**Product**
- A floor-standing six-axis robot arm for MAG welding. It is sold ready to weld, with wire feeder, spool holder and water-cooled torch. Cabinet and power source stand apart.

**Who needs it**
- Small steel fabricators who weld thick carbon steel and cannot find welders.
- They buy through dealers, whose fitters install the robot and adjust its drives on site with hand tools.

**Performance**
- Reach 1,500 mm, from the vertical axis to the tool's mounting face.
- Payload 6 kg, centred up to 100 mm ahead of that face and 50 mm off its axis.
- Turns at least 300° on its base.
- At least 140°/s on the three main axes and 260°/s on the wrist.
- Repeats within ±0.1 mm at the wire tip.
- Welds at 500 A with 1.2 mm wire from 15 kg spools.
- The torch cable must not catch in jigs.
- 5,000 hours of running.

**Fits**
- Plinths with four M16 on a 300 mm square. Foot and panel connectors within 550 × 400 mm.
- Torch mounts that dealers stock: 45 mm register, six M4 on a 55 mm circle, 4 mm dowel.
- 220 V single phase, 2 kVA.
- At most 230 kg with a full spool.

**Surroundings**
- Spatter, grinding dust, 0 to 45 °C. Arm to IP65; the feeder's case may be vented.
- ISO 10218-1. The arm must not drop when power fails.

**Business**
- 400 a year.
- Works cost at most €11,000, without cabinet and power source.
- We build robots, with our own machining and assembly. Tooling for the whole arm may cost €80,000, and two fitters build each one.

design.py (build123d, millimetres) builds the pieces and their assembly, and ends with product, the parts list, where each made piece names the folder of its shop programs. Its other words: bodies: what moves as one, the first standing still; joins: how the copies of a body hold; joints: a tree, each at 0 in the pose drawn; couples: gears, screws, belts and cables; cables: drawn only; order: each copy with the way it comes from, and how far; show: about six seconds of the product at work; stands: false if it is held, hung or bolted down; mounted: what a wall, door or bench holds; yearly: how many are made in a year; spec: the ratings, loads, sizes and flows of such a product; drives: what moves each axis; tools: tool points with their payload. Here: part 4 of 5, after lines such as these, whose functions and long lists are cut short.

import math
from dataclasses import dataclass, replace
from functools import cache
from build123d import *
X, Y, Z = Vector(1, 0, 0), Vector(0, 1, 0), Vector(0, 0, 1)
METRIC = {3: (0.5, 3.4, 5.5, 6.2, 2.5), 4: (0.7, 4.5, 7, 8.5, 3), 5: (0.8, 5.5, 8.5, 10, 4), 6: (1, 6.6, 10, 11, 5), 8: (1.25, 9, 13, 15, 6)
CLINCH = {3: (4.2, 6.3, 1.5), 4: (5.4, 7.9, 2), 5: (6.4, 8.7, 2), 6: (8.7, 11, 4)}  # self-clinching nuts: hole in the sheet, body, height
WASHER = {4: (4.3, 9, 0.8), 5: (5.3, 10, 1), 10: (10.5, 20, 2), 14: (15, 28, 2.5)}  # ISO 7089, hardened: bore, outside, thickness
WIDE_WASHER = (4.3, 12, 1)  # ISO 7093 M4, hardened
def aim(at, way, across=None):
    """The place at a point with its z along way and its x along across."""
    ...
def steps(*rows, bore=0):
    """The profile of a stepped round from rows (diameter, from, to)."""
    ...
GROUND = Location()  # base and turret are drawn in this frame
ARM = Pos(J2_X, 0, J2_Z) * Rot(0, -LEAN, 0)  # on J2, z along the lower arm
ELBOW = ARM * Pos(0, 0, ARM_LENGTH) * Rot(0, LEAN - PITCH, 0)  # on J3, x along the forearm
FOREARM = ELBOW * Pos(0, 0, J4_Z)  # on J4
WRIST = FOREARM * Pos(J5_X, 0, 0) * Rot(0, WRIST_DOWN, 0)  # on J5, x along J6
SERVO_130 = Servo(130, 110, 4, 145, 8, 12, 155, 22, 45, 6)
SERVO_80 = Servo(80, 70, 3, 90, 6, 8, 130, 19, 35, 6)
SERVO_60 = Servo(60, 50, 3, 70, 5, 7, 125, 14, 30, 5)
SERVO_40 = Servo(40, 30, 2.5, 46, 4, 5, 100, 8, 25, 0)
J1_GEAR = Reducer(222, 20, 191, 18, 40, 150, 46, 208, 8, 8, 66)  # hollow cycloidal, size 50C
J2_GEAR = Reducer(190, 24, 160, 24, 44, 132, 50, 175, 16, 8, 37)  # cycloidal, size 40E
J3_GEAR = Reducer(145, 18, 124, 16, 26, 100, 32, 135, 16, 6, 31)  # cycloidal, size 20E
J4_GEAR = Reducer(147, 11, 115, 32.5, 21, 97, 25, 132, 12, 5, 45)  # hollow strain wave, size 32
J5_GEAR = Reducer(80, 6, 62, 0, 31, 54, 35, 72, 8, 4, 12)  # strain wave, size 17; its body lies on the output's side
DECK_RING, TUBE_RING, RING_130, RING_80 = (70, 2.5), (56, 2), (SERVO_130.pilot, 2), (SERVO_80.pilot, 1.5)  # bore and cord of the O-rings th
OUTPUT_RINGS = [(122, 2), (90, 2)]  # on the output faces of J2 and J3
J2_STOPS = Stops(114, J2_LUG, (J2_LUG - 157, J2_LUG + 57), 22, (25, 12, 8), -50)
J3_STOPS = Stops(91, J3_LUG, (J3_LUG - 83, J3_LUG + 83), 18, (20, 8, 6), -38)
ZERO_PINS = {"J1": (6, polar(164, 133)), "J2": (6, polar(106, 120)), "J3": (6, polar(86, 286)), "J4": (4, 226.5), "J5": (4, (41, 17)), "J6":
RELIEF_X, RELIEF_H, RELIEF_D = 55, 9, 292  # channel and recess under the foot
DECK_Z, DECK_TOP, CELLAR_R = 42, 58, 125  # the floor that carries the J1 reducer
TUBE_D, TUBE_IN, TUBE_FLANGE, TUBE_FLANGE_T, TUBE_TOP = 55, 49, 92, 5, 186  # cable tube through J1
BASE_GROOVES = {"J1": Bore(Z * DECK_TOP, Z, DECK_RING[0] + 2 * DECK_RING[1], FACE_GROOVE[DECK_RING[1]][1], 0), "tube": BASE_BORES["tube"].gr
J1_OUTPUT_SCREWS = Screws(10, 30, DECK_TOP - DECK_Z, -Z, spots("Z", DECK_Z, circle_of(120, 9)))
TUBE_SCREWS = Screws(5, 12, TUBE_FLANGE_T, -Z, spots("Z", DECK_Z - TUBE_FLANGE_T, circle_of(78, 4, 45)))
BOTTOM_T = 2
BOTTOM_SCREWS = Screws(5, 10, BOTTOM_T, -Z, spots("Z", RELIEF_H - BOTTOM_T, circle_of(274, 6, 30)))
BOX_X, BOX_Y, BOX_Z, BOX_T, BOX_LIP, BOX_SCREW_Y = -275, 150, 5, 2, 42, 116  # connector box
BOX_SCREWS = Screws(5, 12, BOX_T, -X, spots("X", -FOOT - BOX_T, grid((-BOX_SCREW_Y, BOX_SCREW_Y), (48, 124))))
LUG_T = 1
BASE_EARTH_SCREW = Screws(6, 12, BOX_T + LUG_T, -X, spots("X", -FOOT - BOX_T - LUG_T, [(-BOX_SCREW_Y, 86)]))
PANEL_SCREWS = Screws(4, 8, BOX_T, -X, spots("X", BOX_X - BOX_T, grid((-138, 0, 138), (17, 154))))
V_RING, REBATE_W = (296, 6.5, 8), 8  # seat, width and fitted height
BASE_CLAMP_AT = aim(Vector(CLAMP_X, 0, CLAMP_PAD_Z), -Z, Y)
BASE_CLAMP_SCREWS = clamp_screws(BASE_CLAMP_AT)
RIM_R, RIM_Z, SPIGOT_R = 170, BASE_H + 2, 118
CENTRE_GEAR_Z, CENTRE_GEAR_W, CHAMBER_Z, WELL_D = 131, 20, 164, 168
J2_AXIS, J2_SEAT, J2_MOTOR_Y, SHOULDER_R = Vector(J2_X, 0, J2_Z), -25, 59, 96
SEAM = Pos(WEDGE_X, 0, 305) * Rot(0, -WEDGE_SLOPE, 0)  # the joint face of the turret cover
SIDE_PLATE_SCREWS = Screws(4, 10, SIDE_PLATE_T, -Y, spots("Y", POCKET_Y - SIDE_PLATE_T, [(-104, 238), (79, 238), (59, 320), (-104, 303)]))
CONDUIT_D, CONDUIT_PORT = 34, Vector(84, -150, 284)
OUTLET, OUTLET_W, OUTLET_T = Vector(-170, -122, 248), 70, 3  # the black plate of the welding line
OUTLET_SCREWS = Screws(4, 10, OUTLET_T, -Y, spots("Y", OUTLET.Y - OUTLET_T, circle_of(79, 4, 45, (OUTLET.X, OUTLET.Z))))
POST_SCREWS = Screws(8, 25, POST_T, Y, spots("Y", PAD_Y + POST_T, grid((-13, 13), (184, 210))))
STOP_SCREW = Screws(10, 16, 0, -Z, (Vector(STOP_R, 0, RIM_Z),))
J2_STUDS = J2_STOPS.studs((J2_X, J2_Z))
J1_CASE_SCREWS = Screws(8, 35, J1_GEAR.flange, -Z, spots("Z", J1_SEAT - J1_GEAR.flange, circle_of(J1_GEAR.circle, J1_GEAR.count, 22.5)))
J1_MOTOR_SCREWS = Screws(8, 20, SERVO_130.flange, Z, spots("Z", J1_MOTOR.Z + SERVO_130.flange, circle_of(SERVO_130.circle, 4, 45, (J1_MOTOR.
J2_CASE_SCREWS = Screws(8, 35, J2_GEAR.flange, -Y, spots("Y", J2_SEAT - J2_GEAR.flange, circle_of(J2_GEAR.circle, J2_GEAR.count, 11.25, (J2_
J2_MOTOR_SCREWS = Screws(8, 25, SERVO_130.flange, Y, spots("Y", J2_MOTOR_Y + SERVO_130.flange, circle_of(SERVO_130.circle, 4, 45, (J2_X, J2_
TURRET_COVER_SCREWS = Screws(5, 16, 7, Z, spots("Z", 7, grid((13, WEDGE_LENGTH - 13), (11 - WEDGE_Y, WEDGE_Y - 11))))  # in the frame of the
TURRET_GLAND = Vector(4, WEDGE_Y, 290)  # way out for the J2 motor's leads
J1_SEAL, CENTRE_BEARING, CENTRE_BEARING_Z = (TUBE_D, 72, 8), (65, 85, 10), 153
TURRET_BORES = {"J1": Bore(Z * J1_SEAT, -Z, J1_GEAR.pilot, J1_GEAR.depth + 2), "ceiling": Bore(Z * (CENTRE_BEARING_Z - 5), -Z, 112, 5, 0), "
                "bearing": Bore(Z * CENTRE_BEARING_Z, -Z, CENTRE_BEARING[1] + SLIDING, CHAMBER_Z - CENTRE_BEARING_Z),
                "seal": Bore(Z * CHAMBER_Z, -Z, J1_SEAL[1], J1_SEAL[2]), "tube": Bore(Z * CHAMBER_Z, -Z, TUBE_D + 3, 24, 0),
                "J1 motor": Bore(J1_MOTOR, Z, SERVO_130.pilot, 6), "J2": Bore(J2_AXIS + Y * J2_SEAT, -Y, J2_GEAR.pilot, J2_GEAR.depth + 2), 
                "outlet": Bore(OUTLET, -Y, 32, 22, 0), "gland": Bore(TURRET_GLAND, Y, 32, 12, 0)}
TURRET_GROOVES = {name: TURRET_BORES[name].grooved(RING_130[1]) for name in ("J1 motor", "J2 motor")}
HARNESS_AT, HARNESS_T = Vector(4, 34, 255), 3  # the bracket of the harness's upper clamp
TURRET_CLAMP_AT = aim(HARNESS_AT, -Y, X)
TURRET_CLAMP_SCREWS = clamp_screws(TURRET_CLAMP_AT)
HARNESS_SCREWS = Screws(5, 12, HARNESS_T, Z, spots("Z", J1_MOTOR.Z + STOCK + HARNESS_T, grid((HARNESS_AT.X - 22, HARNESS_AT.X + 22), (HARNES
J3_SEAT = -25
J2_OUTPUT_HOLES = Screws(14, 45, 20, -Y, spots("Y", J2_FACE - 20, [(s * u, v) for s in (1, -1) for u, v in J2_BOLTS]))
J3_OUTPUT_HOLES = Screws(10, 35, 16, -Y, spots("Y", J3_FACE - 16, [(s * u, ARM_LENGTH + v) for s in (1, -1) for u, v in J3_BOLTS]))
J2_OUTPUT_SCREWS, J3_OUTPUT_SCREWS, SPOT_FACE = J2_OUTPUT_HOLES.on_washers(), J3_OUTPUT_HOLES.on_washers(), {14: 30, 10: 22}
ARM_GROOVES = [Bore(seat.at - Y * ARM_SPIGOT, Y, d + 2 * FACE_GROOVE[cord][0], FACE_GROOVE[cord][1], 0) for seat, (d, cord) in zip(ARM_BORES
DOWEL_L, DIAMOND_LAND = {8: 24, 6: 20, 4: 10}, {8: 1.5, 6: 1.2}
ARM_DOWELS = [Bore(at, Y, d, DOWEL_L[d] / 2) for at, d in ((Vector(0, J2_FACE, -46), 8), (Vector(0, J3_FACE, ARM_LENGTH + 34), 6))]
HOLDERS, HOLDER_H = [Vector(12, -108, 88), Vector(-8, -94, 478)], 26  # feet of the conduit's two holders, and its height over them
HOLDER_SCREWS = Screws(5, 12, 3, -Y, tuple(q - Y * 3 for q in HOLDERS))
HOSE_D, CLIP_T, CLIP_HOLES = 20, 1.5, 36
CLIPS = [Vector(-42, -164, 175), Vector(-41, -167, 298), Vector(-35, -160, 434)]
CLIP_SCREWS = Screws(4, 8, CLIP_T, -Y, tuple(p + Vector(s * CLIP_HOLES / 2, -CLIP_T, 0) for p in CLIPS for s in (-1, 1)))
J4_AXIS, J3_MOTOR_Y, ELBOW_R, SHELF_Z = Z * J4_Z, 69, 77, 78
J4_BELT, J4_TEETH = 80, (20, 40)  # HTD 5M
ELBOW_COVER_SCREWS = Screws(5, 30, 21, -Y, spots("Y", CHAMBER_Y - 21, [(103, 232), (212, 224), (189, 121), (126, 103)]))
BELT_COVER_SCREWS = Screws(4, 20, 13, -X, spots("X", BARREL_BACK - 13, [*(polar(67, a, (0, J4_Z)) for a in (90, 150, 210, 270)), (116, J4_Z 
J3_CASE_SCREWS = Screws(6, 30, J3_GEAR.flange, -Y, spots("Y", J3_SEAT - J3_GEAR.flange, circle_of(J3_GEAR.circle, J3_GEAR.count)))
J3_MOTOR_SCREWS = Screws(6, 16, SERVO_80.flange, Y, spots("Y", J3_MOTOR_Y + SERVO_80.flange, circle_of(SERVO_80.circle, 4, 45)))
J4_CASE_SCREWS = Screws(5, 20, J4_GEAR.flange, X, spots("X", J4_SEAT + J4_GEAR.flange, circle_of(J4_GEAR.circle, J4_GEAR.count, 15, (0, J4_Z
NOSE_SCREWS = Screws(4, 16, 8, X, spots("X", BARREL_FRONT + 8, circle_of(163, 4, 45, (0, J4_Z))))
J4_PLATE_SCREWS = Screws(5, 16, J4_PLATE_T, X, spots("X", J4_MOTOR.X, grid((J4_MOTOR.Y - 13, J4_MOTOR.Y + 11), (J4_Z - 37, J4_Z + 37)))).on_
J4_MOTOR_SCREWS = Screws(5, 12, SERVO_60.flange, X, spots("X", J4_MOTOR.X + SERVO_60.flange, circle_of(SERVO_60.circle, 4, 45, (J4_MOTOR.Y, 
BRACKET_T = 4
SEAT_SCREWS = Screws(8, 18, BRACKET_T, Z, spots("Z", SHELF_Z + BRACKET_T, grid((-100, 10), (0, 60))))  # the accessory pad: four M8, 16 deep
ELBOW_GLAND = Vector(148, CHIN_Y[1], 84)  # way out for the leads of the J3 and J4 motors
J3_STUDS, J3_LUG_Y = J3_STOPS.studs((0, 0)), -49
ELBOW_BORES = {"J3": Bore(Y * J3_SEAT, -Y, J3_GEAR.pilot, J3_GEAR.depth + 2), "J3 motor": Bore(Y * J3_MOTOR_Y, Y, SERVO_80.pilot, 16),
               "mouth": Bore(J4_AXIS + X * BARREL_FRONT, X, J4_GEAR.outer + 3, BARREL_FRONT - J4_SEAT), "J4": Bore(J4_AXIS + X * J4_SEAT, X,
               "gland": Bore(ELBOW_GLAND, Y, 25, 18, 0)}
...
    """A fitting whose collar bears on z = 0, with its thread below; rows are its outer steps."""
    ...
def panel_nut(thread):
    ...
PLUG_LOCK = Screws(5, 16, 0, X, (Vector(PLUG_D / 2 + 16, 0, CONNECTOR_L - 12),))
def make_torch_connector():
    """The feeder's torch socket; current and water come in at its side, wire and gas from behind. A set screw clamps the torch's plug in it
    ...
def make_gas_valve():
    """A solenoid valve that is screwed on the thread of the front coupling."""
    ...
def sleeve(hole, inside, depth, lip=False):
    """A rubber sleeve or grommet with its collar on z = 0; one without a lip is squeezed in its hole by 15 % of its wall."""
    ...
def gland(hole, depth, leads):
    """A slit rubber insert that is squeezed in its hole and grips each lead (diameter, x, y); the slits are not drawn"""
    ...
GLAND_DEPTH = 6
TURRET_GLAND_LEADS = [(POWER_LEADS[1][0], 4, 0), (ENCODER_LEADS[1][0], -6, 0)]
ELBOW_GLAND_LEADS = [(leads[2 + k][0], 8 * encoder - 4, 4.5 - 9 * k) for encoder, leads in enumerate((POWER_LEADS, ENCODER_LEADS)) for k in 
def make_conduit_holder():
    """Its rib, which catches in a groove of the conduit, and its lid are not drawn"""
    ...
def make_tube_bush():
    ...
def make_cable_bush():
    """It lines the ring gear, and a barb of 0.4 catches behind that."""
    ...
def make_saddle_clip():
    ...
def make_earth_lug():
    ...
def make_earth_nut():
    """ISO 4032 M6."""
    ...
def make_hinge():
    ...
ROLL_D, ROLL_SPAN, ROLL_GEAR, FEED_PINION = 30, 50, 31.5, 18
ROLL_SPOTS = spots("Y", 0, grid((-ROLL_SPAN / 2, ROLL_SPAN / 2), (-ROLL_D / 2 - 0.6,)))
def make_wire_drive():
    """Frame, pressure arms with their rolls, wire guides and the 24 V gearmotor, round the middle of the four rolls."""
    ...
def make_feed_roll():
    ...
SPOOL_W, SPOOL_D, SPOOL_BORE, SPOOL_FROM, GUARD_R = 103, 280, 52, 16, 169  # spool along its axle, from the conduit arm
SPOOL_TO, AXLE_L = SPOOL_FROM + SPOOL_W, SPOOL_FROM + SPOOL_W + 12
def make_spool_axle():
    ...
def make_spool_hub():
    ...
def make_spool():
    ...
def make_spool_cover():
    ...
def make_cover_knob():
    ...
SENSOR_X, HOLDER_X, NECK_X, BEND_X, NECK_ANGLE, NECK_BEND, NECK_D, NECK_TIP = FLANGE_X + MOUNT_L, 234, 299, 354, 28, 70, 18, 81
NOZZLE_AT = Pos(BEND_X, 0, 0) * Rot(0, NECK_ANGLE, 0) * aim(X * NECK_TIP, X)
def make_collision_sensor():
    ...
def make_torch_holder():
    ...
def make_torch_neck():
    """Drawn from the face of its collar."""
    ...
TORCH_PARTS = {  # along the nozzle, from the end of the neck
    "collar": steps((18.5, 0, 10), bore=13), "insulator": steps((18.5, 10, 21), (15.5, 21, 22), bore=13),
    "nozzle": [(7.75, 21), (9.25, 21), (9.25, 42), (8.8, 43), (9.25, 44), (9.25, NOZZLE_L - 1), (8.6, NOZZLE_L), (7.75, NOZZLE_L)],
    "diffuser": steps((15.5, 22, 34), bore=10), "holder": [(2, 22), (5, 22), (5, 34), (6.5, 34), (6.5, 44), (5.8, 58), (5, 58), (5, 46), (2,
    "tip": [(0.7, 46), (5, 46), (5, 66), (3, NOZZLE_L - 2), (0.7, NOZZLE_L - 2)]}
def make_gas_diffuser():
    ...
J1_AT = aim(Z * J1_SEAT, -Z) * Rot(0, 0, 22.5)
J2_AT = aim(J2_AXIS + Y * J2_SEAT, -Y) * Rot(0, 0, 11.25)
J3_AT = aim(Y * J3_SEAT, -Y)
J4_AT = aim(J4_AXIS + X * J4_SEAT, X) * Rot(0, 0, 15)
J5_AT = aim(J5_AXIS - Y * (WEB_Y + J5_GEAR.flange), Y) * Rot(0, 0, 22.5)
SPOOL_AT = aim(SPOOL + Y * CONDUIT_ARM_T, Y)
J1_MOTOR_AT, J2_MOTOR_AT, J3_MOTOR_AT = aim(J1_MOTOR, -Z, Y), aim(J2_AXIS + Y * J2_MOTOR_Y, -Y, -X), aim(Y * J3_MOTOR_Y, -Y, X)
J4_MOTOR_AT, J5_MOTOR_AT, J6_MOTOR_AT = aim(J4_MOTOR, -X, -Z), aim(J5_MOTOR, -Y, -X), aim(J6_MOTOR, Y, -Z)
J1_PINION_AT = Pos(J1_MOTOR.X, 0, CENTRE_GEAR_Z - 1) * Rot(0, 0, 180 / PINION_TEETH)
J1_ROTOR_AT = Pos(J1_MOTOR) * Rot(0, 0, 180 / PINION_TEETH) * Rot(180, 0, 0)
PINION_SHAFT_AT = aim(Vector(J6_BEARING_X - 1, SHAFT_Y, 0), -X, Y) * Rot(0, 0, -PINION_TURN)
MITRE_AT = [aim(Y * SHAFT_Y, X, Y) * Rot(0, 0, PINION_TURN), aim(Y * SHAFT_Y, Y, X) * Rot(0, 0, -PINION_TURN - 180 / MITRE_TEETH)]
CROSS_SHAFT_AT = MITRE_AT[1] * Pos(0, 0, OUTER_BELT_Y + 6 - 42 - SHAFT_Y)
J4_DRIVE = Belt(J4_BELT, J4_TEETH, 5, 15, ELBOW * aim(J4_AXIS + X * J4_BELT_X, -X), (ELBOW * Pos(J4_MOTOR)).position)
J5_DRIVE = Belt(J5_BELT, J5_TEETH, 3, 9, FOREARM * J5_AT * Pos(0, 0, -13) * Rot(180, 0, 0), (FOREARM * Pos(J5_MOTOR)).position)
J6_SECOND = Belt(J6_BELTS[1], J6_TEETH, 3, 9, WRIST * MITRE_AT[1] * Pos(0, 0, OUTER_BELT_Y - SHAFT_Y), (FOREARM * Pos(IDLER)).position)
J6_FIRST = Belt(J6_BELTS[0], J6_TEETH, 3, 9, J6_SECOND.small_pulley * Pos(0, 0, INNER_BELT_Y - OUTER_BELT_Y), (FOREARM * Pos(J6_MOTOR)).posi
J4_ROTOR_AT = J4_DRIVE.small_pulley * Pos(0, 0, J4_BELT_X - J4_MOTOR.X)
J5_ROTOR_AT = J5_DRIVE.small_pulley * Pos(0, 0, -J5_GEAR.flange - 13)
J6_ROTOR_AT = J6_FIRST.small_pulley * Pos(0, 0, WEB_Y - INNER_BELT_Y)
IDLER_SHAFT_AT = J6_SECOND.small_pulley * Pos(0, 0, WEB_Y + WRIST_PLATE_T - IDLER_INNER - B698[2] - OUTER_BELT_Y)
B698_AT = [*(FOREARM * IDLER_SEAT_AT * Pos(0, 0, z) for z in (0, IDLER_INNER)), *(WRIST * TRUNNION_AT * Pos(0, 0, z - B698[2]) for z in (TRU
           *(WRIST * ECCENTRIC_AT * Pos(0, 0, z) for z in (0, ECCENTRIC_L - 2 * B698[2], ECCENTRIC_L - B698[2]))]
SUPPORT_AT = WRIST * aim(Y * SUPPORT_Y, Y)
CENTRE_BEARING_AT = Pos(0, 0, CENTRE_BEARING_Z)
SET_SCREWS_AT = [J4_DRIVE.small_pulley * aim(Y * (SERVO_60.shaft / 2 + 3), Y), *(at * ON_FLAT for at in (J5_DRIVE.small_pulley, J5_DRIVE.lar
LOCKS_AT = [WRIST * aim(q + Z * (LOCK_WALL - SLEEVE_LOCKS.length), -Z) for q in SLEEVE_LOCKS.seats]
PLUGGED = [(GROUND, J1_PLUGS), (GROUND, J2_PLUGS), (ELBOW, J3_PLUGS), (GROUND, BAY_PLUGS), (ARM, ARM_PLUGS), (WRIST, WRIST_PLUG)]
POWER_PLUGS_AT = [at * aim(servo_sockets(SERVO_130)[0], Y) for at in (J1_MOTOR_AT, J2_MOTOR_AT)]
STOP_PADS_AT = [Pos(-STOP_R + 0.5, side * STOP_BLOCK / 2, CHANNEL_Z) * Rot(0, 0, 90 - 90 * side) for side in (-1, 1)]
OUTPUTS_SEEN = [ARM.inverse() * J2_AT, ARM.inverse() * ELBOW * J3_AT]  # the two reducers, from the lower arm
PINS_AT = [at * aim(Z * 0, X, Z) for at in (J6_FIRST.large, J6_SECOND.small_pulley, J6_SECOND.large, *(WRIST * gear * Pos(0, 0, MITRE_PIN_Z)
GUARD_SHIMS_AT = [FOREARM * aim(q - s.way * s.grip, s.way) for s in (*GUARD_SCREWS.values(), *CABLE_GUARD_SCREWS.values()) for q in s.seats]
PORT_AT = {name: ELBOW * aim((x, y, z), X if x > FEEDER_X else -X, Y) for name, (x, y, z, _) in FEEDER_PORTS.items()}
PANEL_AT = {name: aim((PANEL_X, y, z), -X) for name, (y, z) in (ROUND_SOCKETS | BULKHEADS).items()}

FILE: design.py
EARTH_AT, BASE_EARTH_AT = aim(EARTH_SCREW.seats[0] + X * BOX_T, X, Z), aim(BASE_EARTH_SCREW.seats[0] + X * LUG_T, -X, -Y)
PLUG_LOCK_AT = PORT_AT["torch"] * aim(PLUG_LOCK.seats[0], X)
VALVE_AT = PORT_AT["front"] * aim(Z * -TRAY_T, -Z, Y)
WIRE_OUT_AT = CONDUIT_ARM_AT * aim((CONDUIT_ARM_L, 0, -WIRE_OUT), X)
ROLLS_AT = [ELBOW * aim(DRIVE_AT + q, Y) for q in ROLL_SPOTS]
FEED_PINION_AT = ELBOW * aim(DRIVE_AT + Z * ROLL_SPOTS[0].Z, Y)

# Every screwed joint: the body that it moves with, the frame that it is drawn in, its screws. All screws and set screws go in with thread locker.
SCREWED = {
    "J1 output": ("base", GROUND, J1_OUTPUT_SCREWS), "cable tube": ("base", GROUND, TUBE_SCREWS), "bottom": ("base", GROUND, BOTTOM_SCREWS), "box": ("base", GROUND, BOX_SCREWS),
    "panel": ("base", GROUND, PANEL_SCREWS), "sockets": ("base", GROUND, SOCKET_SCREWS), "board": ("base", GROUND, BOARD_SCREWS), "earth": ("base", GROUND, EARTH_SCREW), "base earth": ("base", GROUND, BASE_EARTH_SCREW),
    "splash wall": ("base", GROUND, SPLASH_SCREWS), "lower clamp": ("base", GROUND, BASE_CLAMP_SCREWS), "upper clamp": ("turret", GROUND, TURRET_CLAMP_SCREWS), "J1 stop": ("turret", GROUND, STOP_SCREW),
    "J2 input": ("J2 rotor", J2_MOTOR_AT, draw_bolt(SERVO_130)), "J3 input": ("J3 rotor", ELBOW * J3_MOTOR_AT, draw_bolt(SERVO_80)),
    "holders": ("lower arm", ARM, HOLDER_SCREWS), "connector": ("elbow", ELBOW, CONNECTOR_SCREWS), **{f"{end} gable": ("elbow", ELBOW, s) for end, s in GABLE_SCREWS.items()},
    "centre gear": ("centre gear", GROUND, CENTRE_SCREWS), "J1 pinion": ("J1 rotor", J1_ROTOR_AT, PINION_SCREW),
    "J1 case": ("turret", GROUND, J1_CASE_SCREWS), "J1 motor": ("turret", GROUND, J1_MOTOR_SCREWS), "J2 case": ("turret", GROUND, J2_CASE_SCREWS), "J2 motor": ("turret", GROUND, J2_MOTOR_SCREWS),
    "turret cover": ("turret", SEAM, TURRET_COVER_SCREWS), "side plate": ("turret", GROUND, SIDE_PLATE_SCREWS), "outlet": ("turret", GROUND, OUTLET_SCREWS), "post": ("turret", GROUND, POST_SCREWS),
    "conduit arm": ("turret", GROUND, CONDUIT_ARM_SCREWS), "axle": ("turret", GROUND, AXLE_SCREWS), "harness": ("turret", GROUND, HARNESS_SCREWS),
    "J2 output": ("lower arm", ARM, J2_OUTPUT_SCREWS), "J3 output": ("lower arm", ARM, J3_OUTPUT_SCREWS), "clips": ("lower arm", ARM, CLIP_SCREWS),
    "J3 case": ("elbow", ELBOW, J3_CASE_SCREWS), "J3 motor": ("elbow", ELBOW, J3_MOTOR_SCREWS), "J4 case": ("elbow", ELBOW, J4_CASE_SCREWS), "nose": ("elbow", ELBOW, NOSE_SCREWS),
    "J4 plate": ("elbow", ELBOW, J4_PLATE_SCREWS), "J4 motor": ("elbow", ELBOW, J4_MOTOR_SCREWS), "J4 pulley": ("J4 input", ELBOW, J4_PULLEY_SCREWS),
    "elbow cover": ("elbow", ELBOW, ELBOW_COVER_SCREWS), "J4 cover": ("elbow", ELBOW, BELT_COVER_SCREWS), "seat": ("elbow", ELBOW, SEAT_SCREWS), "tray": ("elbow", ELBOW, TRAY_SCREWS),
    "wire drive": ("elbow", ELBOW, DRIVE_SCREWS), "rail": ("elbow", ELBOW, RAIL_SCREWS), "hinges": ("elbow", ELBOW, HINGE_SCREWS), "hood right": ("elbow", ELBOW, HOOD_SCREWS[-1]), "hood left": ("elbow", ELBOW, HOOD_SCREWS[1]),
    "J4 output": ("forearm", FOREARM, J4_OUTPUT_SCREWS), "J5 case": ("forearm", FOREARM, J5_CASE_SCREWS), "J5 plate": ("forearm", FOREARM, J5_PLATE_SCREWS), "J6 plate": ("forearm", FOREARM, J6_PLATE_SCREWS),
    "idler": ("forearm", FOREARM, IDLER_SCREWS), "J5 motor": ("forearm", FOREARM, J5_MOTOR_SCREWS), "J6 motor": ("forearm", FOREARM, J6_MOTOR_SCREWS),
    "guard right": ("forearm", FOREARM, GUARD_SCREWS[-1]), "guard left": ("forearm", FOREARM, GUARD_SCREWS[1]), **{joint: ("forearm", FOREARM, s) for joint, s in CABLE_GUARD_SCREWS.items()}, "J5 cover": ("forearm", FOREARM, COVER_SCREWS[-1]), "J6 cover": ("forearm", FOREARM, COVER_SCREWS[1]),
    "J5 output": ("wrist", WRIST, J5_OUTPUT_SCREWS), "trunnion": ("wrist", WRIST, TRUNNION_SCREWS), "cap": ("wrist", WRIST, CAP_SCREWS),
    "ring gear": ("flange", WRIST, RING_SCREWS), "mount": ("flange", WRIST, MOUNT_SCREWS),
}


# Every thread in sheet: the piece that its clinch nuts are pressed into, that piece's body, frame and thickness, and what is screwed in
CLINCHED = {
    "panel": ("Connector box-1", "base", GROUND, BOX_T, PANEL_SCREWS), "sockets": ("Connector panel-1", "base", GROUND, BOX_T, SOCKET_SCREWS),
    "splash wall": ("Splash wall-1", "base", GROUND, BOX_T, SPLASH_SCREWS), "upper clamp": ("Harness bracket-1", "turret", GROUND, HARNESS_T, TURRET_CLAMP_SCREWS),
    "guard right": ("Motor guard-1", "forearm", FOREARM, GUARD_T, GUARD_SCREWS[-1]), "guard left": ("Motor guard-1", "forearm", FOREARM, GUARD_T, GUARD_SCREWS[1]),
    **{joint: ("Cable guard-1" if "upper" in joint else "Cable guard-2", "forearm", FOREARM, GUARD_T, s) for joint, s in CABLE_GUARD_SCREWS.items()},
    "tray": ("Feeder bracket-1", "elbow", ELBOW, BRACKET_T, TRAY_SCREWS), "hinges right": ("Feeder hood-1", "elbow", ELBOW, HOOD_T, HINGE_LEAVES[-1]), "hinges left": ("Feeder hood-2", "elbow", ELBOW, HOOD_T, HINGE_LEAVES[1]),
    **{name: ("Feeder tray-1", "elbow", ELBOW, TRAY_T, s) for name, s in (("wire drive", DRIVE_SCREWS), ("feet", FOOT_STUDS), ("rail", RAIL_SCREWS), ("hood right", HOOD_SCREWS[-1]), ("hood left", HOOD_SCREWS[1]),
                                                                           ("connector", CONNECTOR_SCREWS), ("front gable", GABLE_SCREWS["front"]), ("back gable", GABLE_SCREWS["back"]))},
}


# Small washers, which come captive on their screws (ISO 10644): the size, and the joints that have them
CAPTIVE = {"Washer M4": (WASHER[4], ("J5 plate", "J6 plate", "idler")), "Washer M5": (WASHER[5], ("J4 plate",)), "Wide washer M4": (WIDE_WASHER, ("mount",))}


def captive_washers(piece):
    size, joints = CAPTIVE[piece]
    return [frame * aim(seat - s.way * size[2], s.way) * washer(size) for _, frame, s in (SCREWED[j] for j in joints) for seat in s.seats]


def clinch_nuts(d):
    return [frame * aim(seat - s.way * (s.grip + t), -s.way) * clinch_nut(d) for _, _, frame, t, s in CLINCHED.values() if s.d == d for seat in s.seats]


def screws(d, length):
    """All copies of one size of screw."""
    return [frame * aim(seat, s.way) * socket_screw(d, length) for _, frame, s in SCREWED.values() if (s.d, s.length) == (d, length) for seat in s.seats]


def numbered(table, piece):
    """The copies of each joint's screws or nuts."""
    counted, names = {}, {}
    for joint, (*_, s) in table.items():
        size = piece.format(s.d, s.length)
        names[joint] = [f"{size}-{counted.get(size, 0) + k + 1}" for k in range(len(s.seats))]
        counted[size] = counted.get(size, 0) + len(s.seats)
    return names


if __name__ == "__main__":
    MOTORS_130, MOTORS_40 = (J1_MOTOR_AT, J2_MOTOR_AT), (FOREARM * J5_MOTOR_AT, FOREARM * J6_MOTOR_AT)
    hood, wrist_plate, mitre_gear, clip, hinge, feed_roll = make_feeder_hood(), make_wrist_motor_plate(), make_mitre_gear(), make_saddle_clip(), make_hinge(), make_feed_roll()
    round_socket, bulkhead = panel_fitting(SOCKET_THREAD, [(32, 0, 3), (27, 3, 13)], (20, 2)), panel_fitting(BULKHEAD_THREAD, [(15, 0, 4), (12, 4, 9)], (6, -14), 17)
    coupling = panel_fitting(BULKHEAD_THREAD, [(15, 0, 6), (17, 6, 22), (12, 22, 30), (7, 30, 44)], (4, -14), 17)
    conduit_nipple = panel_fitting(BULKHEAD_THREAD, [(46, 0, 4), (18, 4, 12)], (3, -14))
    foot = round_piece([(0, 4), (2.5, 4), (2.5, 0), (12, 0), (9.5, -18), (8, -18), (8, -27), (0, -27)])
    standoff, shim = round_piece(steps((CLINCH[3][0], 0, STANDOFF), bore=3)), round_piece(steps((9, 0, GUARD_SHIM), bore=4.3))
    spring_pin, earth_lug, motor_ring, cable_guard = make_spring_pin(), make_earth_lug(), face_ring(*RING_130), make_cable_guard()
    conduit_sleeve, harness_clamp, tube_bush, stop_pad, power_plug, holder = sleeve(CONDUIT_D + 8, CONDUIT_D, 8), make_harness_clamp(), make_tube_bush(), make_stop_pad(), make_power_plug(), make_conduit_holder()
    j2_buffer, j3_buffer = buffer(J2_STOPS), buffer(J3_STOPS)
    assembly = Compound(children=[
        GROUND * make_base(),  # Base-1
        Pos(0, 0, RELIEF_H - BOTTOM_T) * make_bottom_plate(),  # Bottom plate-1
        TUBE_AT * make_cable_tube(),  # Cable tube-1
        *[at * tube_bush for at in (aim(Z * (DECK_Z - TUBE_FLANGE_T), -Z), Pos(0, 0, TUBE_TOP))],  # Tube bush
        Pos(0, 0, RIM_Z - V_RING[2]) * make_v_ring(),  # V-ring-1
        *[at * stop_pad for at in STOP_PADS_AT],  # Stop pad
        GROUND * make_connector_box(),  # Connector box-1
        GROUND * make_splash_wall(),  # Splash wall-1
        aim(BOX_DRAIN, -Z) * sleeve(BOX_DRAIN_D, 2, BOX_T, True),  # Drain valve-1
        GROUND * make_connector_panel(),  # Connector panel-1
        aim((PANEL_X, *MOTOR_SOCKET[:2]), -X) * rectangular_socket(MOTOR_SOCKET[2]),  # Motor socket-1
        aim((PANEL_X, *ENCODER_SOCKET[:2]), -X) * rectangular_socket(ENCODER_SOCKET[2]),  # Encoder socket-1
        PANEL_AT["current"] * panel_fitting(SOCKET_THREAD, [(34, 0, 3), (30, 3, 10)], (13, -8)),  # Current socket-1
        *[at * round_socket for at in (PANEL_AT["feeder"], PORT_AT["socket"])],  # Feeder socket
        *[PANEL_AT[name] * bulkhead for name in BULKHEADS],  # Bulkhead fitting
        *[at * Pos(0, 0, -BOX_T - 4) * panel_nut(SOCKET_THREAD) for at in (PANEL_AT["current"], PANEL_AT["feeder"], PORT_AT["socket"], PORT_AT["torch"])],  # Panel nut M24
        *[at * Pos(0, 0, -t - 4) * panel_nut(BULKHEAD_THREAD) for at, t in [*((PANEL_AT[name], BOX_T) for name in BULKHEADS), (PORT_AT["wire"], TRAY_T), (PORT_AT["back"], TRAY_T), (WIRE_OUT_AT, CONDUIT_ARM_T)]],  # Panel nut M12
        *[at * earth_lug for at in (EARTH_AT, BASE_EARTH_AT)],  # Earth lug
        EARTH_AT * Pos(0, 0, LUG_T) * make_earth_nut(),  # Earth nut-1
        *[Pos(q) * standoff for q in STANDOFF_SPOTS],  # Standoff
        BOARD_AT * make_battery_board(),  # Battery board-1
        J1_AT * reducer_case(J1_GEAR),  # J1 reducer case-1
        J1_AT * reducer_output(J1_GEAR, J1_OUTPUT_SCREWS.seen_from(J1_AT)),  # J1 reducer output-1
        J1_AT * make_j1_reducer_input(),  # J1 reducer input-1
        J1_AT * Pos(0, 0, O_RING_Z) * o_ring(J1_GEAR),  # J1 O-ring-1
        in_groove(BASE_GROOVES["J1"]) * face_ring(*DECK_RING),  # Deck O-ring-1
        in_groove(BASE_GROOVES["tube"]) * face_ring(*TUBE_RING),  # Tube O-ring-1
        *[in_groove(groove) * motor_ring for groove in TURRET_GROOVES.values()],  # Servo 130 O-ring

        CENTRE_GEAR_AT * make_centre_gear(),  # Centre gear-1
        CENTRE_BEARING_AT * inner_ring(CENTRE_BEARING),  # Centre bearing inner-1
        CENTRE_BEARING_AT * outer_ring(CENTRE_BEARING),  # Centre bearing outer-1
        J1_PINION_AT * make_j1_pinion(),  # J1 pinion-1
        J1_ROTOR_AT * Pos(0, 0, SERVO_130.reach + J1_PINION_NIP) * washer(PINION_WASHER),  # Pinion washer-1
        Pos(0, 0, CHAMBER_Z) * lip_seal(J1_SEAL),  # Tube seal-1
        GROUND * make_turret(),  # Turret-1
        GROUND * make_harness_bracket(),  # Harness bracket-1
        *[at * harness_clamp for at in (TURRET_CLAMP_AT, BASE_CLAMP_AT)],  # Harness clamp
        *[aim(s.seats[0], s.way) * j2_buffer for s in J2_STUDS],  # J2 buffer
        SEAM * make_turret_cover(),  # Turret cover-1
        GROUND * make_side_plate(),  # Side plate-1
        aim(OUTLET, -Y) * make_outlet_plate(),  # Outlet plate-1
        *[at * servo_stator(SERVO_130) for at in MOTORS_130],  # Servo 130 stator
        *[at * servo_brake(SERVO_130) for at in MOTORS_130],  # Servo 130 brake
        *[at * servo_encoder(SERVO_130) for at in MOTORS_130],  # Servo 130 encoder
        *[at * servo_rotor(SERVO_130) for at in (J1_ROTOR_AT, J2_MOTOR_AT)],  # Servo 130 rotor
        *[at * power_plug for at in POWER_PLUGS_AT],  # Power plug
        J2_AT * reducer_case(J2_GEAR),  # J2 reducer case-1
        J2_AT * reducer_output(J2_GEAR, J2_OUTPUT_SCREWS.seen_from(OUTPUTS_SEEN[0]), pin_hole(ARM_DOWELS[0], OUTPUTS_SEEN[0])),  # J2 reducer output-1
        J2_MOTOR_AT * Pos(0, 0, J2_MOTOR_Y - J2_SEAT) * input_gear(J2_GEAR, SERVO_130, J2_MOTOR_Y - J2_SEAT),  # J2 reducer input-1
        J2_AT * Pos(0, 0, O_RING_Z) * o_ring(J2_GEAR),  # J2 O-ring-1
        ARM * make_lower_arm(),  # Lower arm-1
        ARM * in_groove(ARM_GROOVES[0]) * face_ring(*OUTPUT_RINGS[0]),  # J2 output O-ring-1
        ARM * in_groove(ARM_GROOVES[1]) * face_ring(*OUTPUT_RINGS[1]),  # J3 output O-ring-1
        ARM * aim(ARM_DOWELS[0].at - Y * DOWEL_L[8] / 2, Y) * diamond_pin(8),  # J2 dowel-1
        ARM * aim(ARM_DOWELS[1].at - Y * DOWEL_L[6] / 2, Y) * diamond_pin(6),  # J3 dowel-1
        *[ARM * aim(q, -Y) * washer(WASHER[14]) for q in J2_OUTPUT_HOLES.seats],  # Washer M14
        *[ARM * aim(q, -Y) * washer(WASHER[10]) for q in J3_OUTPUT_HOLES.seats],  # Washer M10
        *[ARM * aim(q, -Y) * clip for q in CLIPS],  # Saddle clip
        *[ARM * aim(q, -Y) * holder for q in HOLDERS],  # Conduit holder
        ELBOW * J3_AT * reducer_case(J3_GEAR),  # J3 reducer case-1
        ELBOW * J3_AT * reducer_output(J3_GEAR, J3_OUTPUT_SCREWS.seen_from(OUTPUTS_SEEN[1]), pin_hole(ARM_DOWELS[1], OUTPUTS_SEEN[1])),  # J3 reducer output-1
        ELBOW * J3_MOTOR_AT * Pos(0, 0, J3_MOTOR_Y - J3_SEAT) * input_gear(J3_GEAR, SERVO_80, J3_MOTOR_Y - J3_SEAT),  # J3 reducer input-1
        ELBOW * J3_AT * Pos(0, 0, O_RING_Z) * o_ring(J3_GEAR),  # J3 O-ring-1
        ELBOW * in_groove(J3_MOTOR_GROOVE) * face_ring(*RING_80),  # Servo 80 O-ring-1
        ELBOW * J3_MOTOR_AT * servo_stator(SERVO_80),  # Servo 80 stator-1
        ELBOW * J3_MOTOR_AT * servo_brake(SERVO_80),  # Servo 80 brake-1
        ELBOW * J3_MOTOR_AT * servo_encoder(SERVO_80),  # Servo 80 encoder-1
        ELBOW * J3_MOTOR_AT * servo_rotor(SERVO_80),  # Servo 80 rotor-1
        ELBOW * make_elbow_housing(),  # Elbow housing-1
        *[ELBOW * aim(s.seats[0], s.way) * j3_buffer for s in J3_STUDS],  # J3 buffer
        ELBOW * ELBOW_COVER.place * make_elbow_cover(),  # Elbow cover-1
        ELBOW * BELT_COVER.place * make_j4_belt_cover(),  # J4 belt cover-1
        ELBOW * NOSE_AT * make_nose_ring(),  # Nose ring-1
        ELBOW * J4_AT * reducer_case(J4_GEAR),  # J4 reducer case-1
        ELBOW * J4_AT * reducer_output(J4_GEAR, J4_OUTPUT_HOLES.seen_from(Pos(-J4_AXIS) * J4_AT)),  # J4 reducer output-1
        ELBOW * J4_AT * make_j4_reducer_input(),  # J4 reducer input-1
        ELBOW * J4_AT * Pos(0, 0, O_RING_Z) * o_ring(J4_GEAR),  # J4 O-ring-1
        ELBOW * SLEEVE_AT * make_j4_input_sleeve(),  # J4 input sleeve-1
        ELBOW * J4_PLATE_AT * make_j4_motor_plate(),  # J4 motor plate-1
        ELBOW * J4_MOTOR_AT * servo_stator(SERVO_60),  # Servo 60 stator-1
        ELBOW * J4_MOTOR_AT * servo_brake(SERVO_60),  # Servo 60 brake-1
        ELBOW * J4_MOTOR_AT * servo_encoder(SERVO_60),  # Servo 60 encoder-1
        J4_ROTOR_AT * servo_rotor(SERVO_60),  # Servo 60 rotor-1
        J4_DRIVE.large * pulley(J4_TEETH[1], 5, J4_PULLEY_W, J4_INPUT_BORE),  # Pulley 5M 40T-1
        J4_DRIVE.small_pulley * pulley(J4_TEETH[0], 5, J4_PULLEY_W, SERVO_60.shaft, True),  # Pulley 5M 20T-1
        J4_DRIVE.place * toothed_belt(J4_DRIVE),  # J4 belt-1
        FOREARM * make_forearm(),  # Forearm-1
        FOREARM * GUIDE_AT * make_guide_tube(),  # Guide tube-1
        FOREARM * make_motor_guard(),  # Motor guard-1
        *[FOREARM * at * cable_guard for at in CABLE_GUARDS_AT.values()],  # Cable guard
        *[at * shim for at in GUARD_SHIMS_AT],  # Guard shim
        FOREARM * make_guard_seal(),  # Guard seal-1
        FOREARM * aim(X * LINER_BACK, X) * make_torch_liner(),  # Torch liner-1
        FOREARM * aim(FOREARM_ZEROS["J5"].at, Y) * round_piece(steps((ZERO_PINS["J5"][0] + 0.3, -4, 0), (6, 0, 2))),  # Zero plug-1
        FOREARM * J5_COVER.place * make_j5_belt_cover(),  # J5 belt cover-1
        FOREARM * J6_COVER.place * make_j6_belt_cover(),  # J6 belt cover-1
        *[FOREARM * at * wrist_plate for at in WRIST_PLATE_AT.values()],  # Wrist motor plate
        *[at * servo_stator(SERVO_40) for at in MOTORS_40],  # Servo 40 stator
        *[at * servo_brake(SERVO_40) for at in MOTORS_40],  # Servo 40 brake
        *[at * servo_encoder(SERVO_40) for at in MOTORS_40],  # Servo 40 encoder
        *[at * servo_rotor(SERVO_40) for at in (J5_ROTOR_AT, J6_ROTOR_AT)],  # Servo 40 rotor
        FOREARM * J5_AT * reducer_case(J5_GEAR),  # J5 reducer case-1
        FOREARM * J5_AT * reducer_output(J5_GEAR, J5_OUTPUT_SCREWS.seen_from(WRIST.inverse() * FOREARM * J5_AT)),  # J5 reducer output-1
        FOREARM * J5_AT * make_j5_reducer_input(),  # J5 reducer input-1
        J5_DRIVE.small_pulley * pulley(J5_TEETH[0], 3, 10, SHAFT_D, True),  # Pulley 3M 24T-1
        J5_DRIVE.large * pulley(J5_TEETH[1], 3, 10, SHAFT_D),  # Pulley 3M 30T-1
        J5_DRIVE.place * toothed_belt(J5_DRIVE),  # J5 belt-1
        J6_FIRST.small_pulley * pulley(J6_TEETH[0], 3, 10, SHAFT_D, True),  # Pulley 3M 18T-1
        J6_SECOND.small_pulley * pulley(J6_TEETH[0], 3, 10, SHAFT_D, True, True),  # Idler pulley-1
        *[b.large * pulley(J6_TEETH[1], 3, 10, SHAFT_D, False, True) for b in (J6_FIRST, J6_SECOND)],  # Pulley 3M 60T
        *[at * spring_pin for at in PINS_AT],  # Spring pin
        J6_FIRST.place * toothed_belt(J6_FIRST),  # J6 first belt-1
        J6_SECOND.place * toothed_belt(J6_SECOND),  # J6 second belt-1
        FOREARM * IDLER_SEAT_AT * make_idler_seat(),  # Idler seat-1
        IDLER_SHAFT_AT * make_idler_shaft(),  # Idler shaft-1
        FOREARM * IDLER_SEAT_AT * Pos(0, 0, IDLER_L - 3) * end_cap(B698[1], 3),  # End cap 19-1
        *[at * inner_ring(B698) for at in B698_AT],  # Bearing 698 inner
        *[at * outer_ring(B698) for at in B698_AT],  # Bearing 698 outer
        WRIST * make_wrist_body(),  # Wrist body-1
        WRIST * TRUNNION_AT * make_trunnion(),  # Trunnion-1
        WRIST * TRUNNION_AT * make_trunnion_shim(),  # Trunnion shim-1
        SUPPORT_AT * inner_ring(SUPPORT_BEARING),  # Support bearing inner-1
        SUPPORT_AT * outer_ring(SUPPORT_BEARING),  # Support bearing outer-1
        WRIST * CROSS_SHAFT_AT * make_cross_shaft(),  # Cross shaft-1
        *[WRIST * at * mitre_gear for at in MITRE_AT],  # Mitre gear
        WRIST * PINION_SHAFT_AT * make_pinion_shaft(),  # Pinion shaft-1
        WRIST * ECCENTRIC_AT * make_eccentric_sleeve(),  # Eccentric sleeve-1
        WRIST * aim(WRIST_BORES["shaft"].at + X * 5, -X) * end_cap(ECCENTRIC_D, 4),  # End cap 22-1
        WRIST * aim(X * GEAR_ROOM_X, -X) * lip_seal(J6_REAR_SEAL),  # Ring gear seal-1
        WRIST * RING_AT * inner_ring(J6_BEARING),  # J6 bearing inner-1
        WRIST * RING_AT * outer_ring(J6_BEARING),  # J6 bearing outer-1
        WRIST * RING_AT * make_ring_gear(),  # Ring gear-1
        WRIST * RING_AT * aim(Z * -22, -Z) * make_cable_bush(),  # Cable bush-1
        WRIST * RING_AT * make_tool_flange(),  # Tool flange-1
        WRIST * CAP_AT * make_bearing_cap(),  # Bearing cap-1
        WRIST * CAP_AT * Pos(0, 0, CAP_T - J6_SEAL[2]) * lip_seal(J6_SEAL),  # Flange seal-1
        WRIST * MOUNT_AT * make_sensor_mount(),  # Sensor mount-1
        WRIST * aim(FLANGE_DOWEL.at - X * DOWEL_L[4] / 2, X) * dowel(4),  # Tool dowel-1
        WRIST * aim(X * SENSOR_X, X) * make_collision_sensor(),  # Collision sensor-1
        WRIST * aim(X * HOLDER_X, X) * make_torch_holder(),  # Torch holder-1
        WRIST * aim(X * NECK_X, X) * make_torch_neck(),  # Torch neck-1
        WRIST * NOZZLE_AT * round_piece(TORCH_PARTS["collar"]),  # Neck collar-1
        WRIST * NOZZLE_AT * round_piece(TORCH_PARTS["insulator"]),  # Nozzle seat-1
        WRIST * NOZZLE_AT * make_gas_diffuser(),  # Gas diffuser-1
        WRIST * NOZZLE_AT * round_piece(TORCH_PARTS["holder"]),  # Tip holder-1
        WRIST * NOZZLE_AT * round_piece(TORCH_PARTS["tip"]),  # Contact tip-1
        WRIST * NOZZLE_AT * round_piece(TORCH_PARTS["nozzle"]),  # Gas nozzle-1
        ELBOW * make_feeder_bracket(),  # Feeder bracket-1
        ELBOW * make_feeder_tray(),  # Feeder tray-1
        *[ELBOW * at * hood for at in HOOD_AT],  # Feeder hood
        *[ELBOW * Pos(x, FEEDER_Y, RIDGE_Z) * hinge for x in HINGE_X],  # Hinge
        ELBOW * make_cable_rail(),  # Cable rail-1
        *[ELBOW * Pos(q) * foot for q in FOOT_SPOTS],  # Feeder foot
        ELBOW * Pos(DRIVE_AT) * make_wire_drive(),  # Wire drive-1
        FEED_PINION_AT * round_piece(steps((FEED_PINION, 7.5, 16.8), (10, 16.8, 27.8))),  # Feed pinion-1
        *[at * feed_roll for at in ROLLS_AT],  # Feed roll
        PORT_AT["torch"] * make_torch_connector(),  # Torch connector-1
        PORT_AT["torch"] * Pos(0, 0, CONNECTOR_L - PLUG_IN) * round_piece(eased(steps((PLUG_D, 0, PLUG_L), bore=WIRE_TUBE[1]), 1, size=1)),  # Torch plug-1
        ELBOW * aim(DRIVE_AT + X * WIRE_TUBE_FROM, X) * round_piece(eased(steps((WIRE_TUBE[0], 0, WIRE_TUBE_L), bore=WIRE_TUBE[1]), 0, 1)),  # Wire guide tube-1
        *[PORT_AT[name] * coupling for name in ("back", "front")],  # Hose coupling
        VALVE_AT * make_gas_valve(),  # Gas valve-1
        *[at * conduit_nipple for at in (PORT_AT["wire"], WIRE_OUT_AT)],  # Conduit nipple
        GROUND * make_spool_post(),  # Spool post-1
        CONDUIT_ARM_AT * make_conduit_arm(),  # Conduit arm-1
        SPOOL_AT * make_spool_axle(),  # Spool axle-1
        SPOOL_AT * make_spool_hub(),  # Spool hub-1
        SPOOL_AT * Pos(0, 0, SPOOL_FROM) * make_spool(),  # Wire spool-1
        SPOOL_AT * Pos(0, 0, SPOOL_TO) * round_piece(steps((72, 0, 9), bore=48)),  # Spool nut-1
        SPOOL_AT * make_spool_cover(),  # Spool cover-1
        SPOOL_AT * Pos(0, 0, AXLE_L + 2) * make_cover_knob(),  # Cover knob-1
        *[at * conduit_sleeve for at in (aim(CONDUIT_PORT + X * 4, X), ELBOW * ELBOW_COVER.place * Pos(ELBOW_COVER.bores[0].at))],  # Conduit sleeve
        aim(OUTLET - Y * OUTLET_T, -Y) * sleeve(GROMMET_HOLE, HOSE_D, GLAND_DEPTH),  # Grommet-1
        aim(TURRET_GLAND, Y) * gland(TURRET_BORES["gland"].d, GLAND_DEPTH, TURRET_GLAND_LEADS),  # Turret gland-1
        ELBOW * aim(ELBOW_GLAND, Y) * gland(ELBOW_BORES["gland"].d, GLAND_DEPTH, ELBOW_GLAND_LEADS),  # Elbow gland-1
        ELBOW * BELT_COVER.place * Pos(BELT_COVER.bores[0].at) * sleeve(TORCH_GROMMET, LINER_D, COVER_WALL, True),  # Rear grommet-1
        FOREARM * aim(X * (GUARD_X + GUARD_T), X) * sleeve(TORCH_GROMMET, LINER_D - 1.5, GUARD_T, True),  # Guard grommet-1
        *[at * set_screw(3, 3) for at in SET_SCREWS_AT],  # Set screw M3x3
        *[at * set_screw(5, 16) for at in (*LOCKS_AT, PLUG_LOCK_AT)],  # Set screw M5x16
        *[WRIST * MOUNT_AT * aim(s.seats[0], s.way) * sunk_screw(s.d, s.length) for s in SENSOR_SCREWS],  # Sunk screw M4x20
        *clinch_nuts(3),  # Clinch nut M3
        *clinch_nuts(4),  # Clinch nut M4
        *clinch_nuts(5),  # Clinch nut M5
        *clinch_nuts(6),  # Clinch nut M6
        *[frame * aim(q, s.way) * set_screw(8, 8) for frame, s in PLUGGED for q in s.seats],  # Grease plug
        *captive_washers("Washer M4"),  # Washer M4
        *captive_washers("Washer M5"),  # Washer M5
        *captive_washers("Wide washer M4"),  # Wide washer M4
        *screws(3, 5),  # Screw M3x5
        *screws(3, 6),  # Screw M3x6
        *screws(3, 30),  # Screw M3x30
        *screws(4, 6),  # Screw M4x6
        *screws(4, 8),  # Screw M4x8
        *screws(4, 10),  # Screw M4x10
        *screws(4, 12),  # Screw M4x12
        *screws(4, 14),  # Screw M4x14
        *screws(4, 16),  # Screw M4x16
        *screws(4, 20),  # Screw M4x20
        *screws(4, 60),  # Screw M4x60
        *screws(5, 10),  # Screw M5x10
        *screws(5, 12),  # Screw M5x12
        *screws(5, 16),  # Screw M5x16
        *screws(5, 18),  # Screw M5x18
        *screws(5, 20),  # Screw M5x20
        *screws(5, 25),  # Screw M5x25
        *screws(5, 30),  # Screw M5x30
        *screws(6, 10),  # Screw M6x10
        *screws(6, 12),  # Screw M6x12
        *screws(6, 16),  # Screw M6x16
        *screws(6, 18),  # Screw M6x18
        *screws(6, 30),  # Screw M6x30
        *screws(6, 40),  # Screw M6x40
        *screws(8, 18),  # Screw M8x18
        *screws(8, 20),  # Screw M8x20
        *screws(8, 25),  # Screw M8x25
        *screws(8, 35),  # Screw M8x35
        *screws(10, 16),  # Screw M10x16
        *screws(10, 30),  # Screw M10x30
        *screws(10, 35),  # Screw M10x35
        *screws(14, 45),  # Screw M14x45
    ])


# ================================================================ the product

SCREW, NUT = numbered(SCREWED, "Screw M{}x{}"), numbered(CLINCHED, "Clinch nut M{}")
SCREW_WASHER = {joint: names for piece, (_, joints) in CAPTIVE.items() for joint, names in numbered({j: SCREWED[j] for j in joints}, piece).items()}
FRAMES = {"base": GROUND, "turret": GROUND, "lower arm": ARM, "elbow": ELBOW, "forearm": FOREARM, "wrist": WRIST, "flange": WRIST}


def xyz(v):
    return [round(c, 4) for c in v]


def where(frame, point=(0, 0, 0)):
    return xyz((frame * Pos(Vector(point))).position)


def toward(frame, way):
    return xyz(Plane(frame).from_local_coords(Vector(way).normalized()) - frame.position)


def copies(name, *numbers):
    return [f"{name}-{n}" for n in numbers]


def one(*names):
    return [f"{name}-1" for name in names]


def motor(size, n=1, rotor=False):
    return [f"Servo {size} {part}-{n}" for part in ("stator", "brake", "encoder", "rotor")[:3 + rotor]]


def reducer(joint):
    return one(*(f"{joint} reducer {part}" for part in ("case", "output", "input")))


def bearing(name, n=1):
    return [f"{name} inner-{n}", f"{name} outer-{n}"]


# ---------------------------------------------------------------- pieces

WHITE, BLACK = "#e4e2e4 paint", "#17181a paint"
A356, BAR, DC01, S235, S355, GEAR_STEEL = "aluminium A356", "aluminium 6061-T6", "steel DC01", "mild steel S235", "structural steel S355", "alloy steel 42CrMo4"

MADE = {
    "Base": ("cast iron", BLACK), "Bottom plate": (DC01, BLACK), "Cable tube": ("steel C45", "blackened steel"), "Connector box": (DC01, BLACK), "Connector panel": (DC01, BLACK), "Battery board": ("FR4", "green plastic"),
    "Centre gear": (GEAR_STEEL, "steel"), "J1 pinion": (GEAR_STEEL, "steel"), "Turret": ("ductile iron", WHITE), "Turret cover": (A356, WHITE), "Side plate": ("aluminium 5052-H32", WHITE), "Outlet plate": (DC01, "#303234 paint"),
    "Lower arm": (A356, WHITE), "Elbow housing": (A356, WHITE), "Elbow cover": (A356, WHITE), "J4 belt cover": (A356, WHITE), "Nose ring": (BAR, WHITE), "J4 input sleeve": (BAR, "aluminium"), "J4 motor plate": (BAR, "aluminium"),
    "Forearm": (A356, WHITE), "Guide tube": (BAR, "aluminium"), "Motor guard": (DC01, WHITE), "Cable guard": ("aluminium 5052-H32", WHITE), "J5 belt cover": (A356, WHITE), "J6 belt cover": (A356, WHITE), "Wrist motor plate": (BAR, "aluminium"),
    "Idler seat": (BAR, "aluminium"), "Idler shaft": ("steel C45", "steel"), "Wrist body": (A356, WHITE), "Trunnion": ("aluminium 7075-T6", "aluminium"), "Cross shaft": ("steel C45", "steel"), "Pinion shaft": (GEAR_STEEL, "steel"),
    "Eccentric sleeve": ("steel C45", "steel"), "Ring gear": (GEAR_STEEL, "steel"), "Tool flange": (GEAR_STEEL, "steel"), "Bearing cap": (BAR, WHITE), "Sensor mount": ("phenolic laminate", "black plastic"),
    "Feeder bracket": (S235, "#b4b2b4 paint"), "Feeder tray": (DC01, WHITE), "Feeder hood": (DC01, WHITE), "Cable rail": (DC01, BLACK), "Spool post": (S355, BLACK), "Conduit arm": (S355, BLACK),
    "Splash wall": (DC01, BLACK), "Harness clamp": (DC01, BLACK), "Harness bracket": (S235, BLACK), "Guard seal": ("foam", "black rubber"), "Torch liner": ("PA12", "black plastic"),
    "Trunnion shim": ("stainless steel 304", "stainless steel"),
}


def bought(name, material, finish, grams, threads=(), **more):
    return {"bought": name, "material": material, "finish": finish, "grams": grams, **({"threads": list(threads)} if threads else {}), **more}


def thread(d, a, b, male=False, pitch=None):
    return {"male": male, "d": d, "pitch": pitch or METRIC[d][0], "from": xyz(a), "to": xyz(b)}


def threads_for(s, through=None):
    return [thread(s.d, q - s.way * s.grip, q - s.way * (s.grip + s.depths(through)[0])) for q in s.seats]


def servo_pieces(s, watts, torque, amps, rpm, grams):
    name = f"AC servo motor, {s.frame} frame, 220 V {watts} W, {torque} N m, {amps} A, {rpm} rpm at most, with shaft seal, 24 V brake and 23-bit absolute encoder"
    parts = {"stator": ("aluminium", "#1c1c1e paint", 0.55), "brake": ("steel", "#1c1c1e paint", 0.18), "encoder": ("PA6", "black plastic", 0.04), "rotor": ("steel", "steel", 0.23)}
    socket = servo_sockets(s)[0]
    threads = {"rotor": [thread(6, Z * s.reach, Z * (s.reach - 16))] * (s in (SERVO_130, SERVO_80)), "stator": [thread(POWER_PLUG[0], socket, socket - Y * POWER_PLUG[1], True, 1)] * (s is SERVO_130)}
    return {f"Servo {s.frame} {part}": bought(name, material, finish, round(share * grams), threads.get(part, ())) for part, (material, finish, share) in parts.items()}


def reducer_pieces(joint, name, grams, output, driven=()):
    return {f"{joint} reducer case": bought(name, "alloy steel", "blackened steel", grams[0]), f"{joint} reducer output": bought(name, "alloy steel", "steel", grams[1], threads_for(output)),
            f"{joint} reducer input": bought(name, "alloy steel", "steel", grams[2], driven)}


def bearing_pieces(name, sold, grams):
    return {f"{name} {ring}": bought(sold, "bearing steel", "steel", g) for ring, g in zip(("inner", "outer"), grams)}


def pulley_piece(teeth, pitch, hole, grams):
    r, way = teeth * pitch / math.tau - 2, X if hole == SHAFT_D else Y
    return {f"Pulley {pitch}M {teeth}T": bought(f"timing pulley HTD {pitch}M, {teeth} teeth, bore {hole}", "aluminium 6061", "aluminium", grams, [thread(3, way * hole / 2, way * r)] * (hole < J4_INPUT_BORE))}


def pinned_pulley(teeth, grams):
    return bought(f"timing pulley HTD 3M, {teeth} teeth, bore {SHAFT_D}, cross-drilled {PIN[0]}", "aluminium 6061", "aluminium", grams)


def belt_piece(b, grams):
    return bought(f"timing belt HTD {b.pitch}M, {b.width} wide, endless, {b.teeth * b.pitch} long", "rubber", "black rubber", grams, flexible=True)


def fitting(name, d, grams, finish="nickel", material="brass", tapped=()):
    return bought(name, material, finish, grams, [thread(d, Z * 0, Z * -14, True, 1.5), *tapped])


def insulated(name, d, grams, finish="#b4b2b4 plastic", tapped=()):
    """A fitting for the welding current or the live wire: a plastic body keeps its brass core off the earthed sheet."""
    return fitting(name, d, grams, finish, "PA6-GF30", tapped)


def buffer_piece(stops, grams):
    d, high, stud = stops.buffer
    return bought(f"stop buffer {d} x {high} with M{stud} stud, polyurethane 90 Shore A", "rubber", "black rubber", grams, [thread(stud, Z * 0, Z * -10, True)])


TORCH = "water-cooled robot welding torch, 500 A"
FEEDER = "four-roll wire drive with gearbox and 24 V 100 W motor with encoder"
SPOOL_HUB = "spool hub D300 with friction brake"
BOUGHT = {
    **servo_pieces(SERVO_130, 1500, 7.2, 9.5, 4000, 7400), **servo_pieces(SERVO_80, 750, 2.4, 4.8, 6000, 2900), **servo_pieces(SERVO_60, 400, 1.27, 2.8, 6000, 1600), **servo_pieces(SERVO_40, 100, 0.32, 1.1, 6000, 650),
    **reducer_pieces("J1", "cycloidal reducer, hollow, size 50C, sealed output, 32.54 to 1, 490 N m", (6400, 7400, 600), J1_OUTPUT_SCREWS.seen_from(J1_AT), threads_for(CENTRE_SCREWS.seen_from(J1_AT), 8.5)),
    **reducer_pieces("J2", "cycloidal reducer, size 40E, 121 to 1, 412 N m", (3700, 5600, 700), J2_OUTPUT_SCREWS.seen_from(OUTPUTS_SEEN[0])),
    **reducer_pieces("J3", "cycloidal reducer, size 20E, 81 to 1, 167 N m", (1800, 2900, 500), J3_OUTPUT_SCREWS.seen_from(OUTPUTS_SEEN[1])),
    **reducer_pieces("J4", "strain wave reducer, sealed hollow unit 32 with spigot, 50 to 1, 76 N m", (3200, 820, 340), J4_OUTPUT_HOLES.seen_from(Pos(-J4_AXIS) * J4_AT), threads_for(J4_PULLEY_SCREWS.seen_from(J4_AT), 12)),
    **reducer_pieces("J5", "strain wave reducer, sealed flat unit 17 with input shaft, 80 to 1, 22 N m", (320, 340, 30), J5_OUTPUT_SCREWS.seen_from(WRIST.inverse() * FOREARM * J5_AT)),
    **{f"{joint} O-ring": bought(f"O-ring {g.pilot - 4} x {O_RING}", "rubber NBR", "black rubber", 3) for joint, g in (("J1", J1_GEAR), ("J2", J2_GEAR), ("J3", J3_GEAR), ("J4", J4_GEAR))},
    **{f"{piece} O-ring": {"bought": f"ORING {d}x{cord}"} for piece, (d, cord) in (("Deck", DECK_RING), ("Tube", TUBE_RING), ("Servo 130", RING_130), ("Servo 80", RING_80), *zip(("J2 output", "J3 output"), OUTPUT_RINGS))},
    **{f"Bearing 698 {ring}": {"bought": "BEARING 698"} for ring in ("inner", "outer")}, **bearing_pieces("Centre bearing", "deep groove ball bearing 61813, 65 x 85 x 10, open, 12.4 kN", (55, 75)),
    **{f"{joint} dowel": bought(f"diamond locating pin {d} x {DOWEL_L[d]}, shank p6, head f7 with lands of {DIAMOND_LAND[d]}", "hardened steel", "steel", g) for joint, d, g in (("J2", 8, 8), ("J3", 6, 4))},
    "Tool dowel": {"bought": f"ISO2338 4x{DOWEL_L[4]}"}, **{f"Washer M{d}": {"bought": f"ISO7089 M{d}"} for d in WASHER},
    "J2 buffer": buffer_piece(J2_STOPS, 16), "J3 buffer": buffer_piece(J3_STOPS, 8), "Stop pad": bought("buffer pad 16 x 8 x 5, polyurethane 90 Shore A", "rubber", "black rubber", 1),
    "V-ring": bought("V-ring, type L, 270 inside when free, for shafts of 290 to 310", "rubber NBR", "black rubber", 34), "Ring gear seal": bought("rotary shaft seal 45 x 52 x 4", "rubber NBR", "black rubber", 4),
    **bearing_pieces("Support bearing", "thin section bearing 50 x 65 x 7, radial, sealed, C3, 6.1 kN", (24, 27)), **bearing_pieces("J6 bearing", "crossed roller bearing 60 x 90 x 13, 24.3 kN", (127, 173)),
    "Tube seal": bought("rotary shaft seal 55 x 72 x 8", "rubber NBR", "black rubber", 18), "Flange seal": bought("rotary shaft seal 68 x 80 x 7", "rubber NBR", "black rubber", 12),
    "End cap 19": bought("bore sealing cap 19 x 3", "rubber NBR", "black rubber", 2), "End cap 22": bought("bore sealing cap 22 x 4", "rubber NBR", "black rubber", 3),
    **pulley_piece(J4_TEETH[0], 5, SERVO_60.shaft, 35), **pulley_piece(J4_TEETH[1], 5, J4_INPUT_BORE, 90), **pulley_piece(J5_TEETH[0], 3, SHAFT_D, 11), **pulley_piece(J5_TEETH[1], 3, SHAFT_D, 14),
    **pulley_piece(J6_TEETH[0], 3, SHAFT_D, 6), "Idler pulley": pinned_pulley(J6_TEETH[0], 6), "Pulley 3M 60T": pinned_pulley(J6_TEETH[1], 62),
    "J4 belt": belt_piece(J4_DRIVE, 24), "J5 belt": belt_piece(J5_DRIVE, 16), "J6 first belt": belt_piece(J6_FIRST, 10), "J6 second belt": belt_piece(J6_SECOND, 10),
    "Mitre gear": bought("mitre gear, module 1, 20 teeth, bore 8, hardened, ground teeth, cross-drilled 3", "case-hardened steel", "blackened steel", 12),
    "Spring pin": bought("slotted spring pin ISO 8752 3 x 12, heavy duty, 6.32 kN", "spring steel", "oiled spring steel", 0.4, flexible=True),
    "Pinion washer": bought("shaft end washer 6.4 x 28 x 4, hardened", "steel", "zinc steel", 18), "Wide washer M4": bought("large washer 4.3 x 12 x 1, hardened", "steel", "zinc steel", 0.8),
    "Motor socket": bought("heavy-duty rectangular connector, size 24, 46 poles and earth, 500 V 16 A, keyed", "aluminium", "#c8c8cc paint", 260),
    "Encoder socket": bought("heavy-duty rectangular connector, size 16, 72 poles, keyed", "aluminium", "#c8c8cc paint", 210),
    "Current socket": insulated("insulated welding current socket 70-95, 500 A, with a port for the water's return", SOCKET_THREAD, 90, "black plastic"), "Feeder socket": fitting("circular connector, 12 poles, two of 16 A, keyed", SOCKET_THREAD, 40),
    "Power plug": bought("motor power plug M23, 6 poles, 28 A, keyed", "zinc", "nickel", 70, [thread(POWER_PLUG[0], Z * 0, Z * -POWER_PLUG[1], pitch=1)]),
    "Bulkhead fitting": fitting("push-in bulkhead fitting for 6 mm hose", BULKHEAD_THREAD, 18), "Hose coupling": fitting("quick hose coupling with barb", BULKHEAD_THREAD, 45),
    "Conduit nipple": insulated("wire conduit quick connector in an insulating bush", BULKHEAD_THREAD, 35), "Wire guide tube": bought(f"wire guide tube 5 x 2, {WIRE_TUBE_L:g} long", "brass", "brass", 20),
    "Torch connector": insulated("torch power connector, 500 A, in an insulating flange", SOCKET_THREAD, 260, tapped=[thread(PLUG_LOCK.d, PLUG_LOCK.seats[0] - X * 3, PLUG_LOCK.seats[0] - X * PLUG_LOCK.length)]),
    "Torch plug": bought("power pin of the torch cable, 18 across, with ports for gas and water", "brass", "brass", 65),
    **{f"Panel nut M{d}": bought(f"panel nut M{d} x 1.5", "brass", "nickel", g, [thread(d, Z * 0, Z * 4, pitch=1.5)]) for d, g in ((SOCKET_THREAD, 9), (BULKHEAD_THREAD, 4))},
    "Gas valve": bought("solenoid gas valve 24 V 4 W", "brass", "brass", 110, [thread(BULKHEAD_THREAD, Z * 0, Z * 13, pitch=1.5)]),
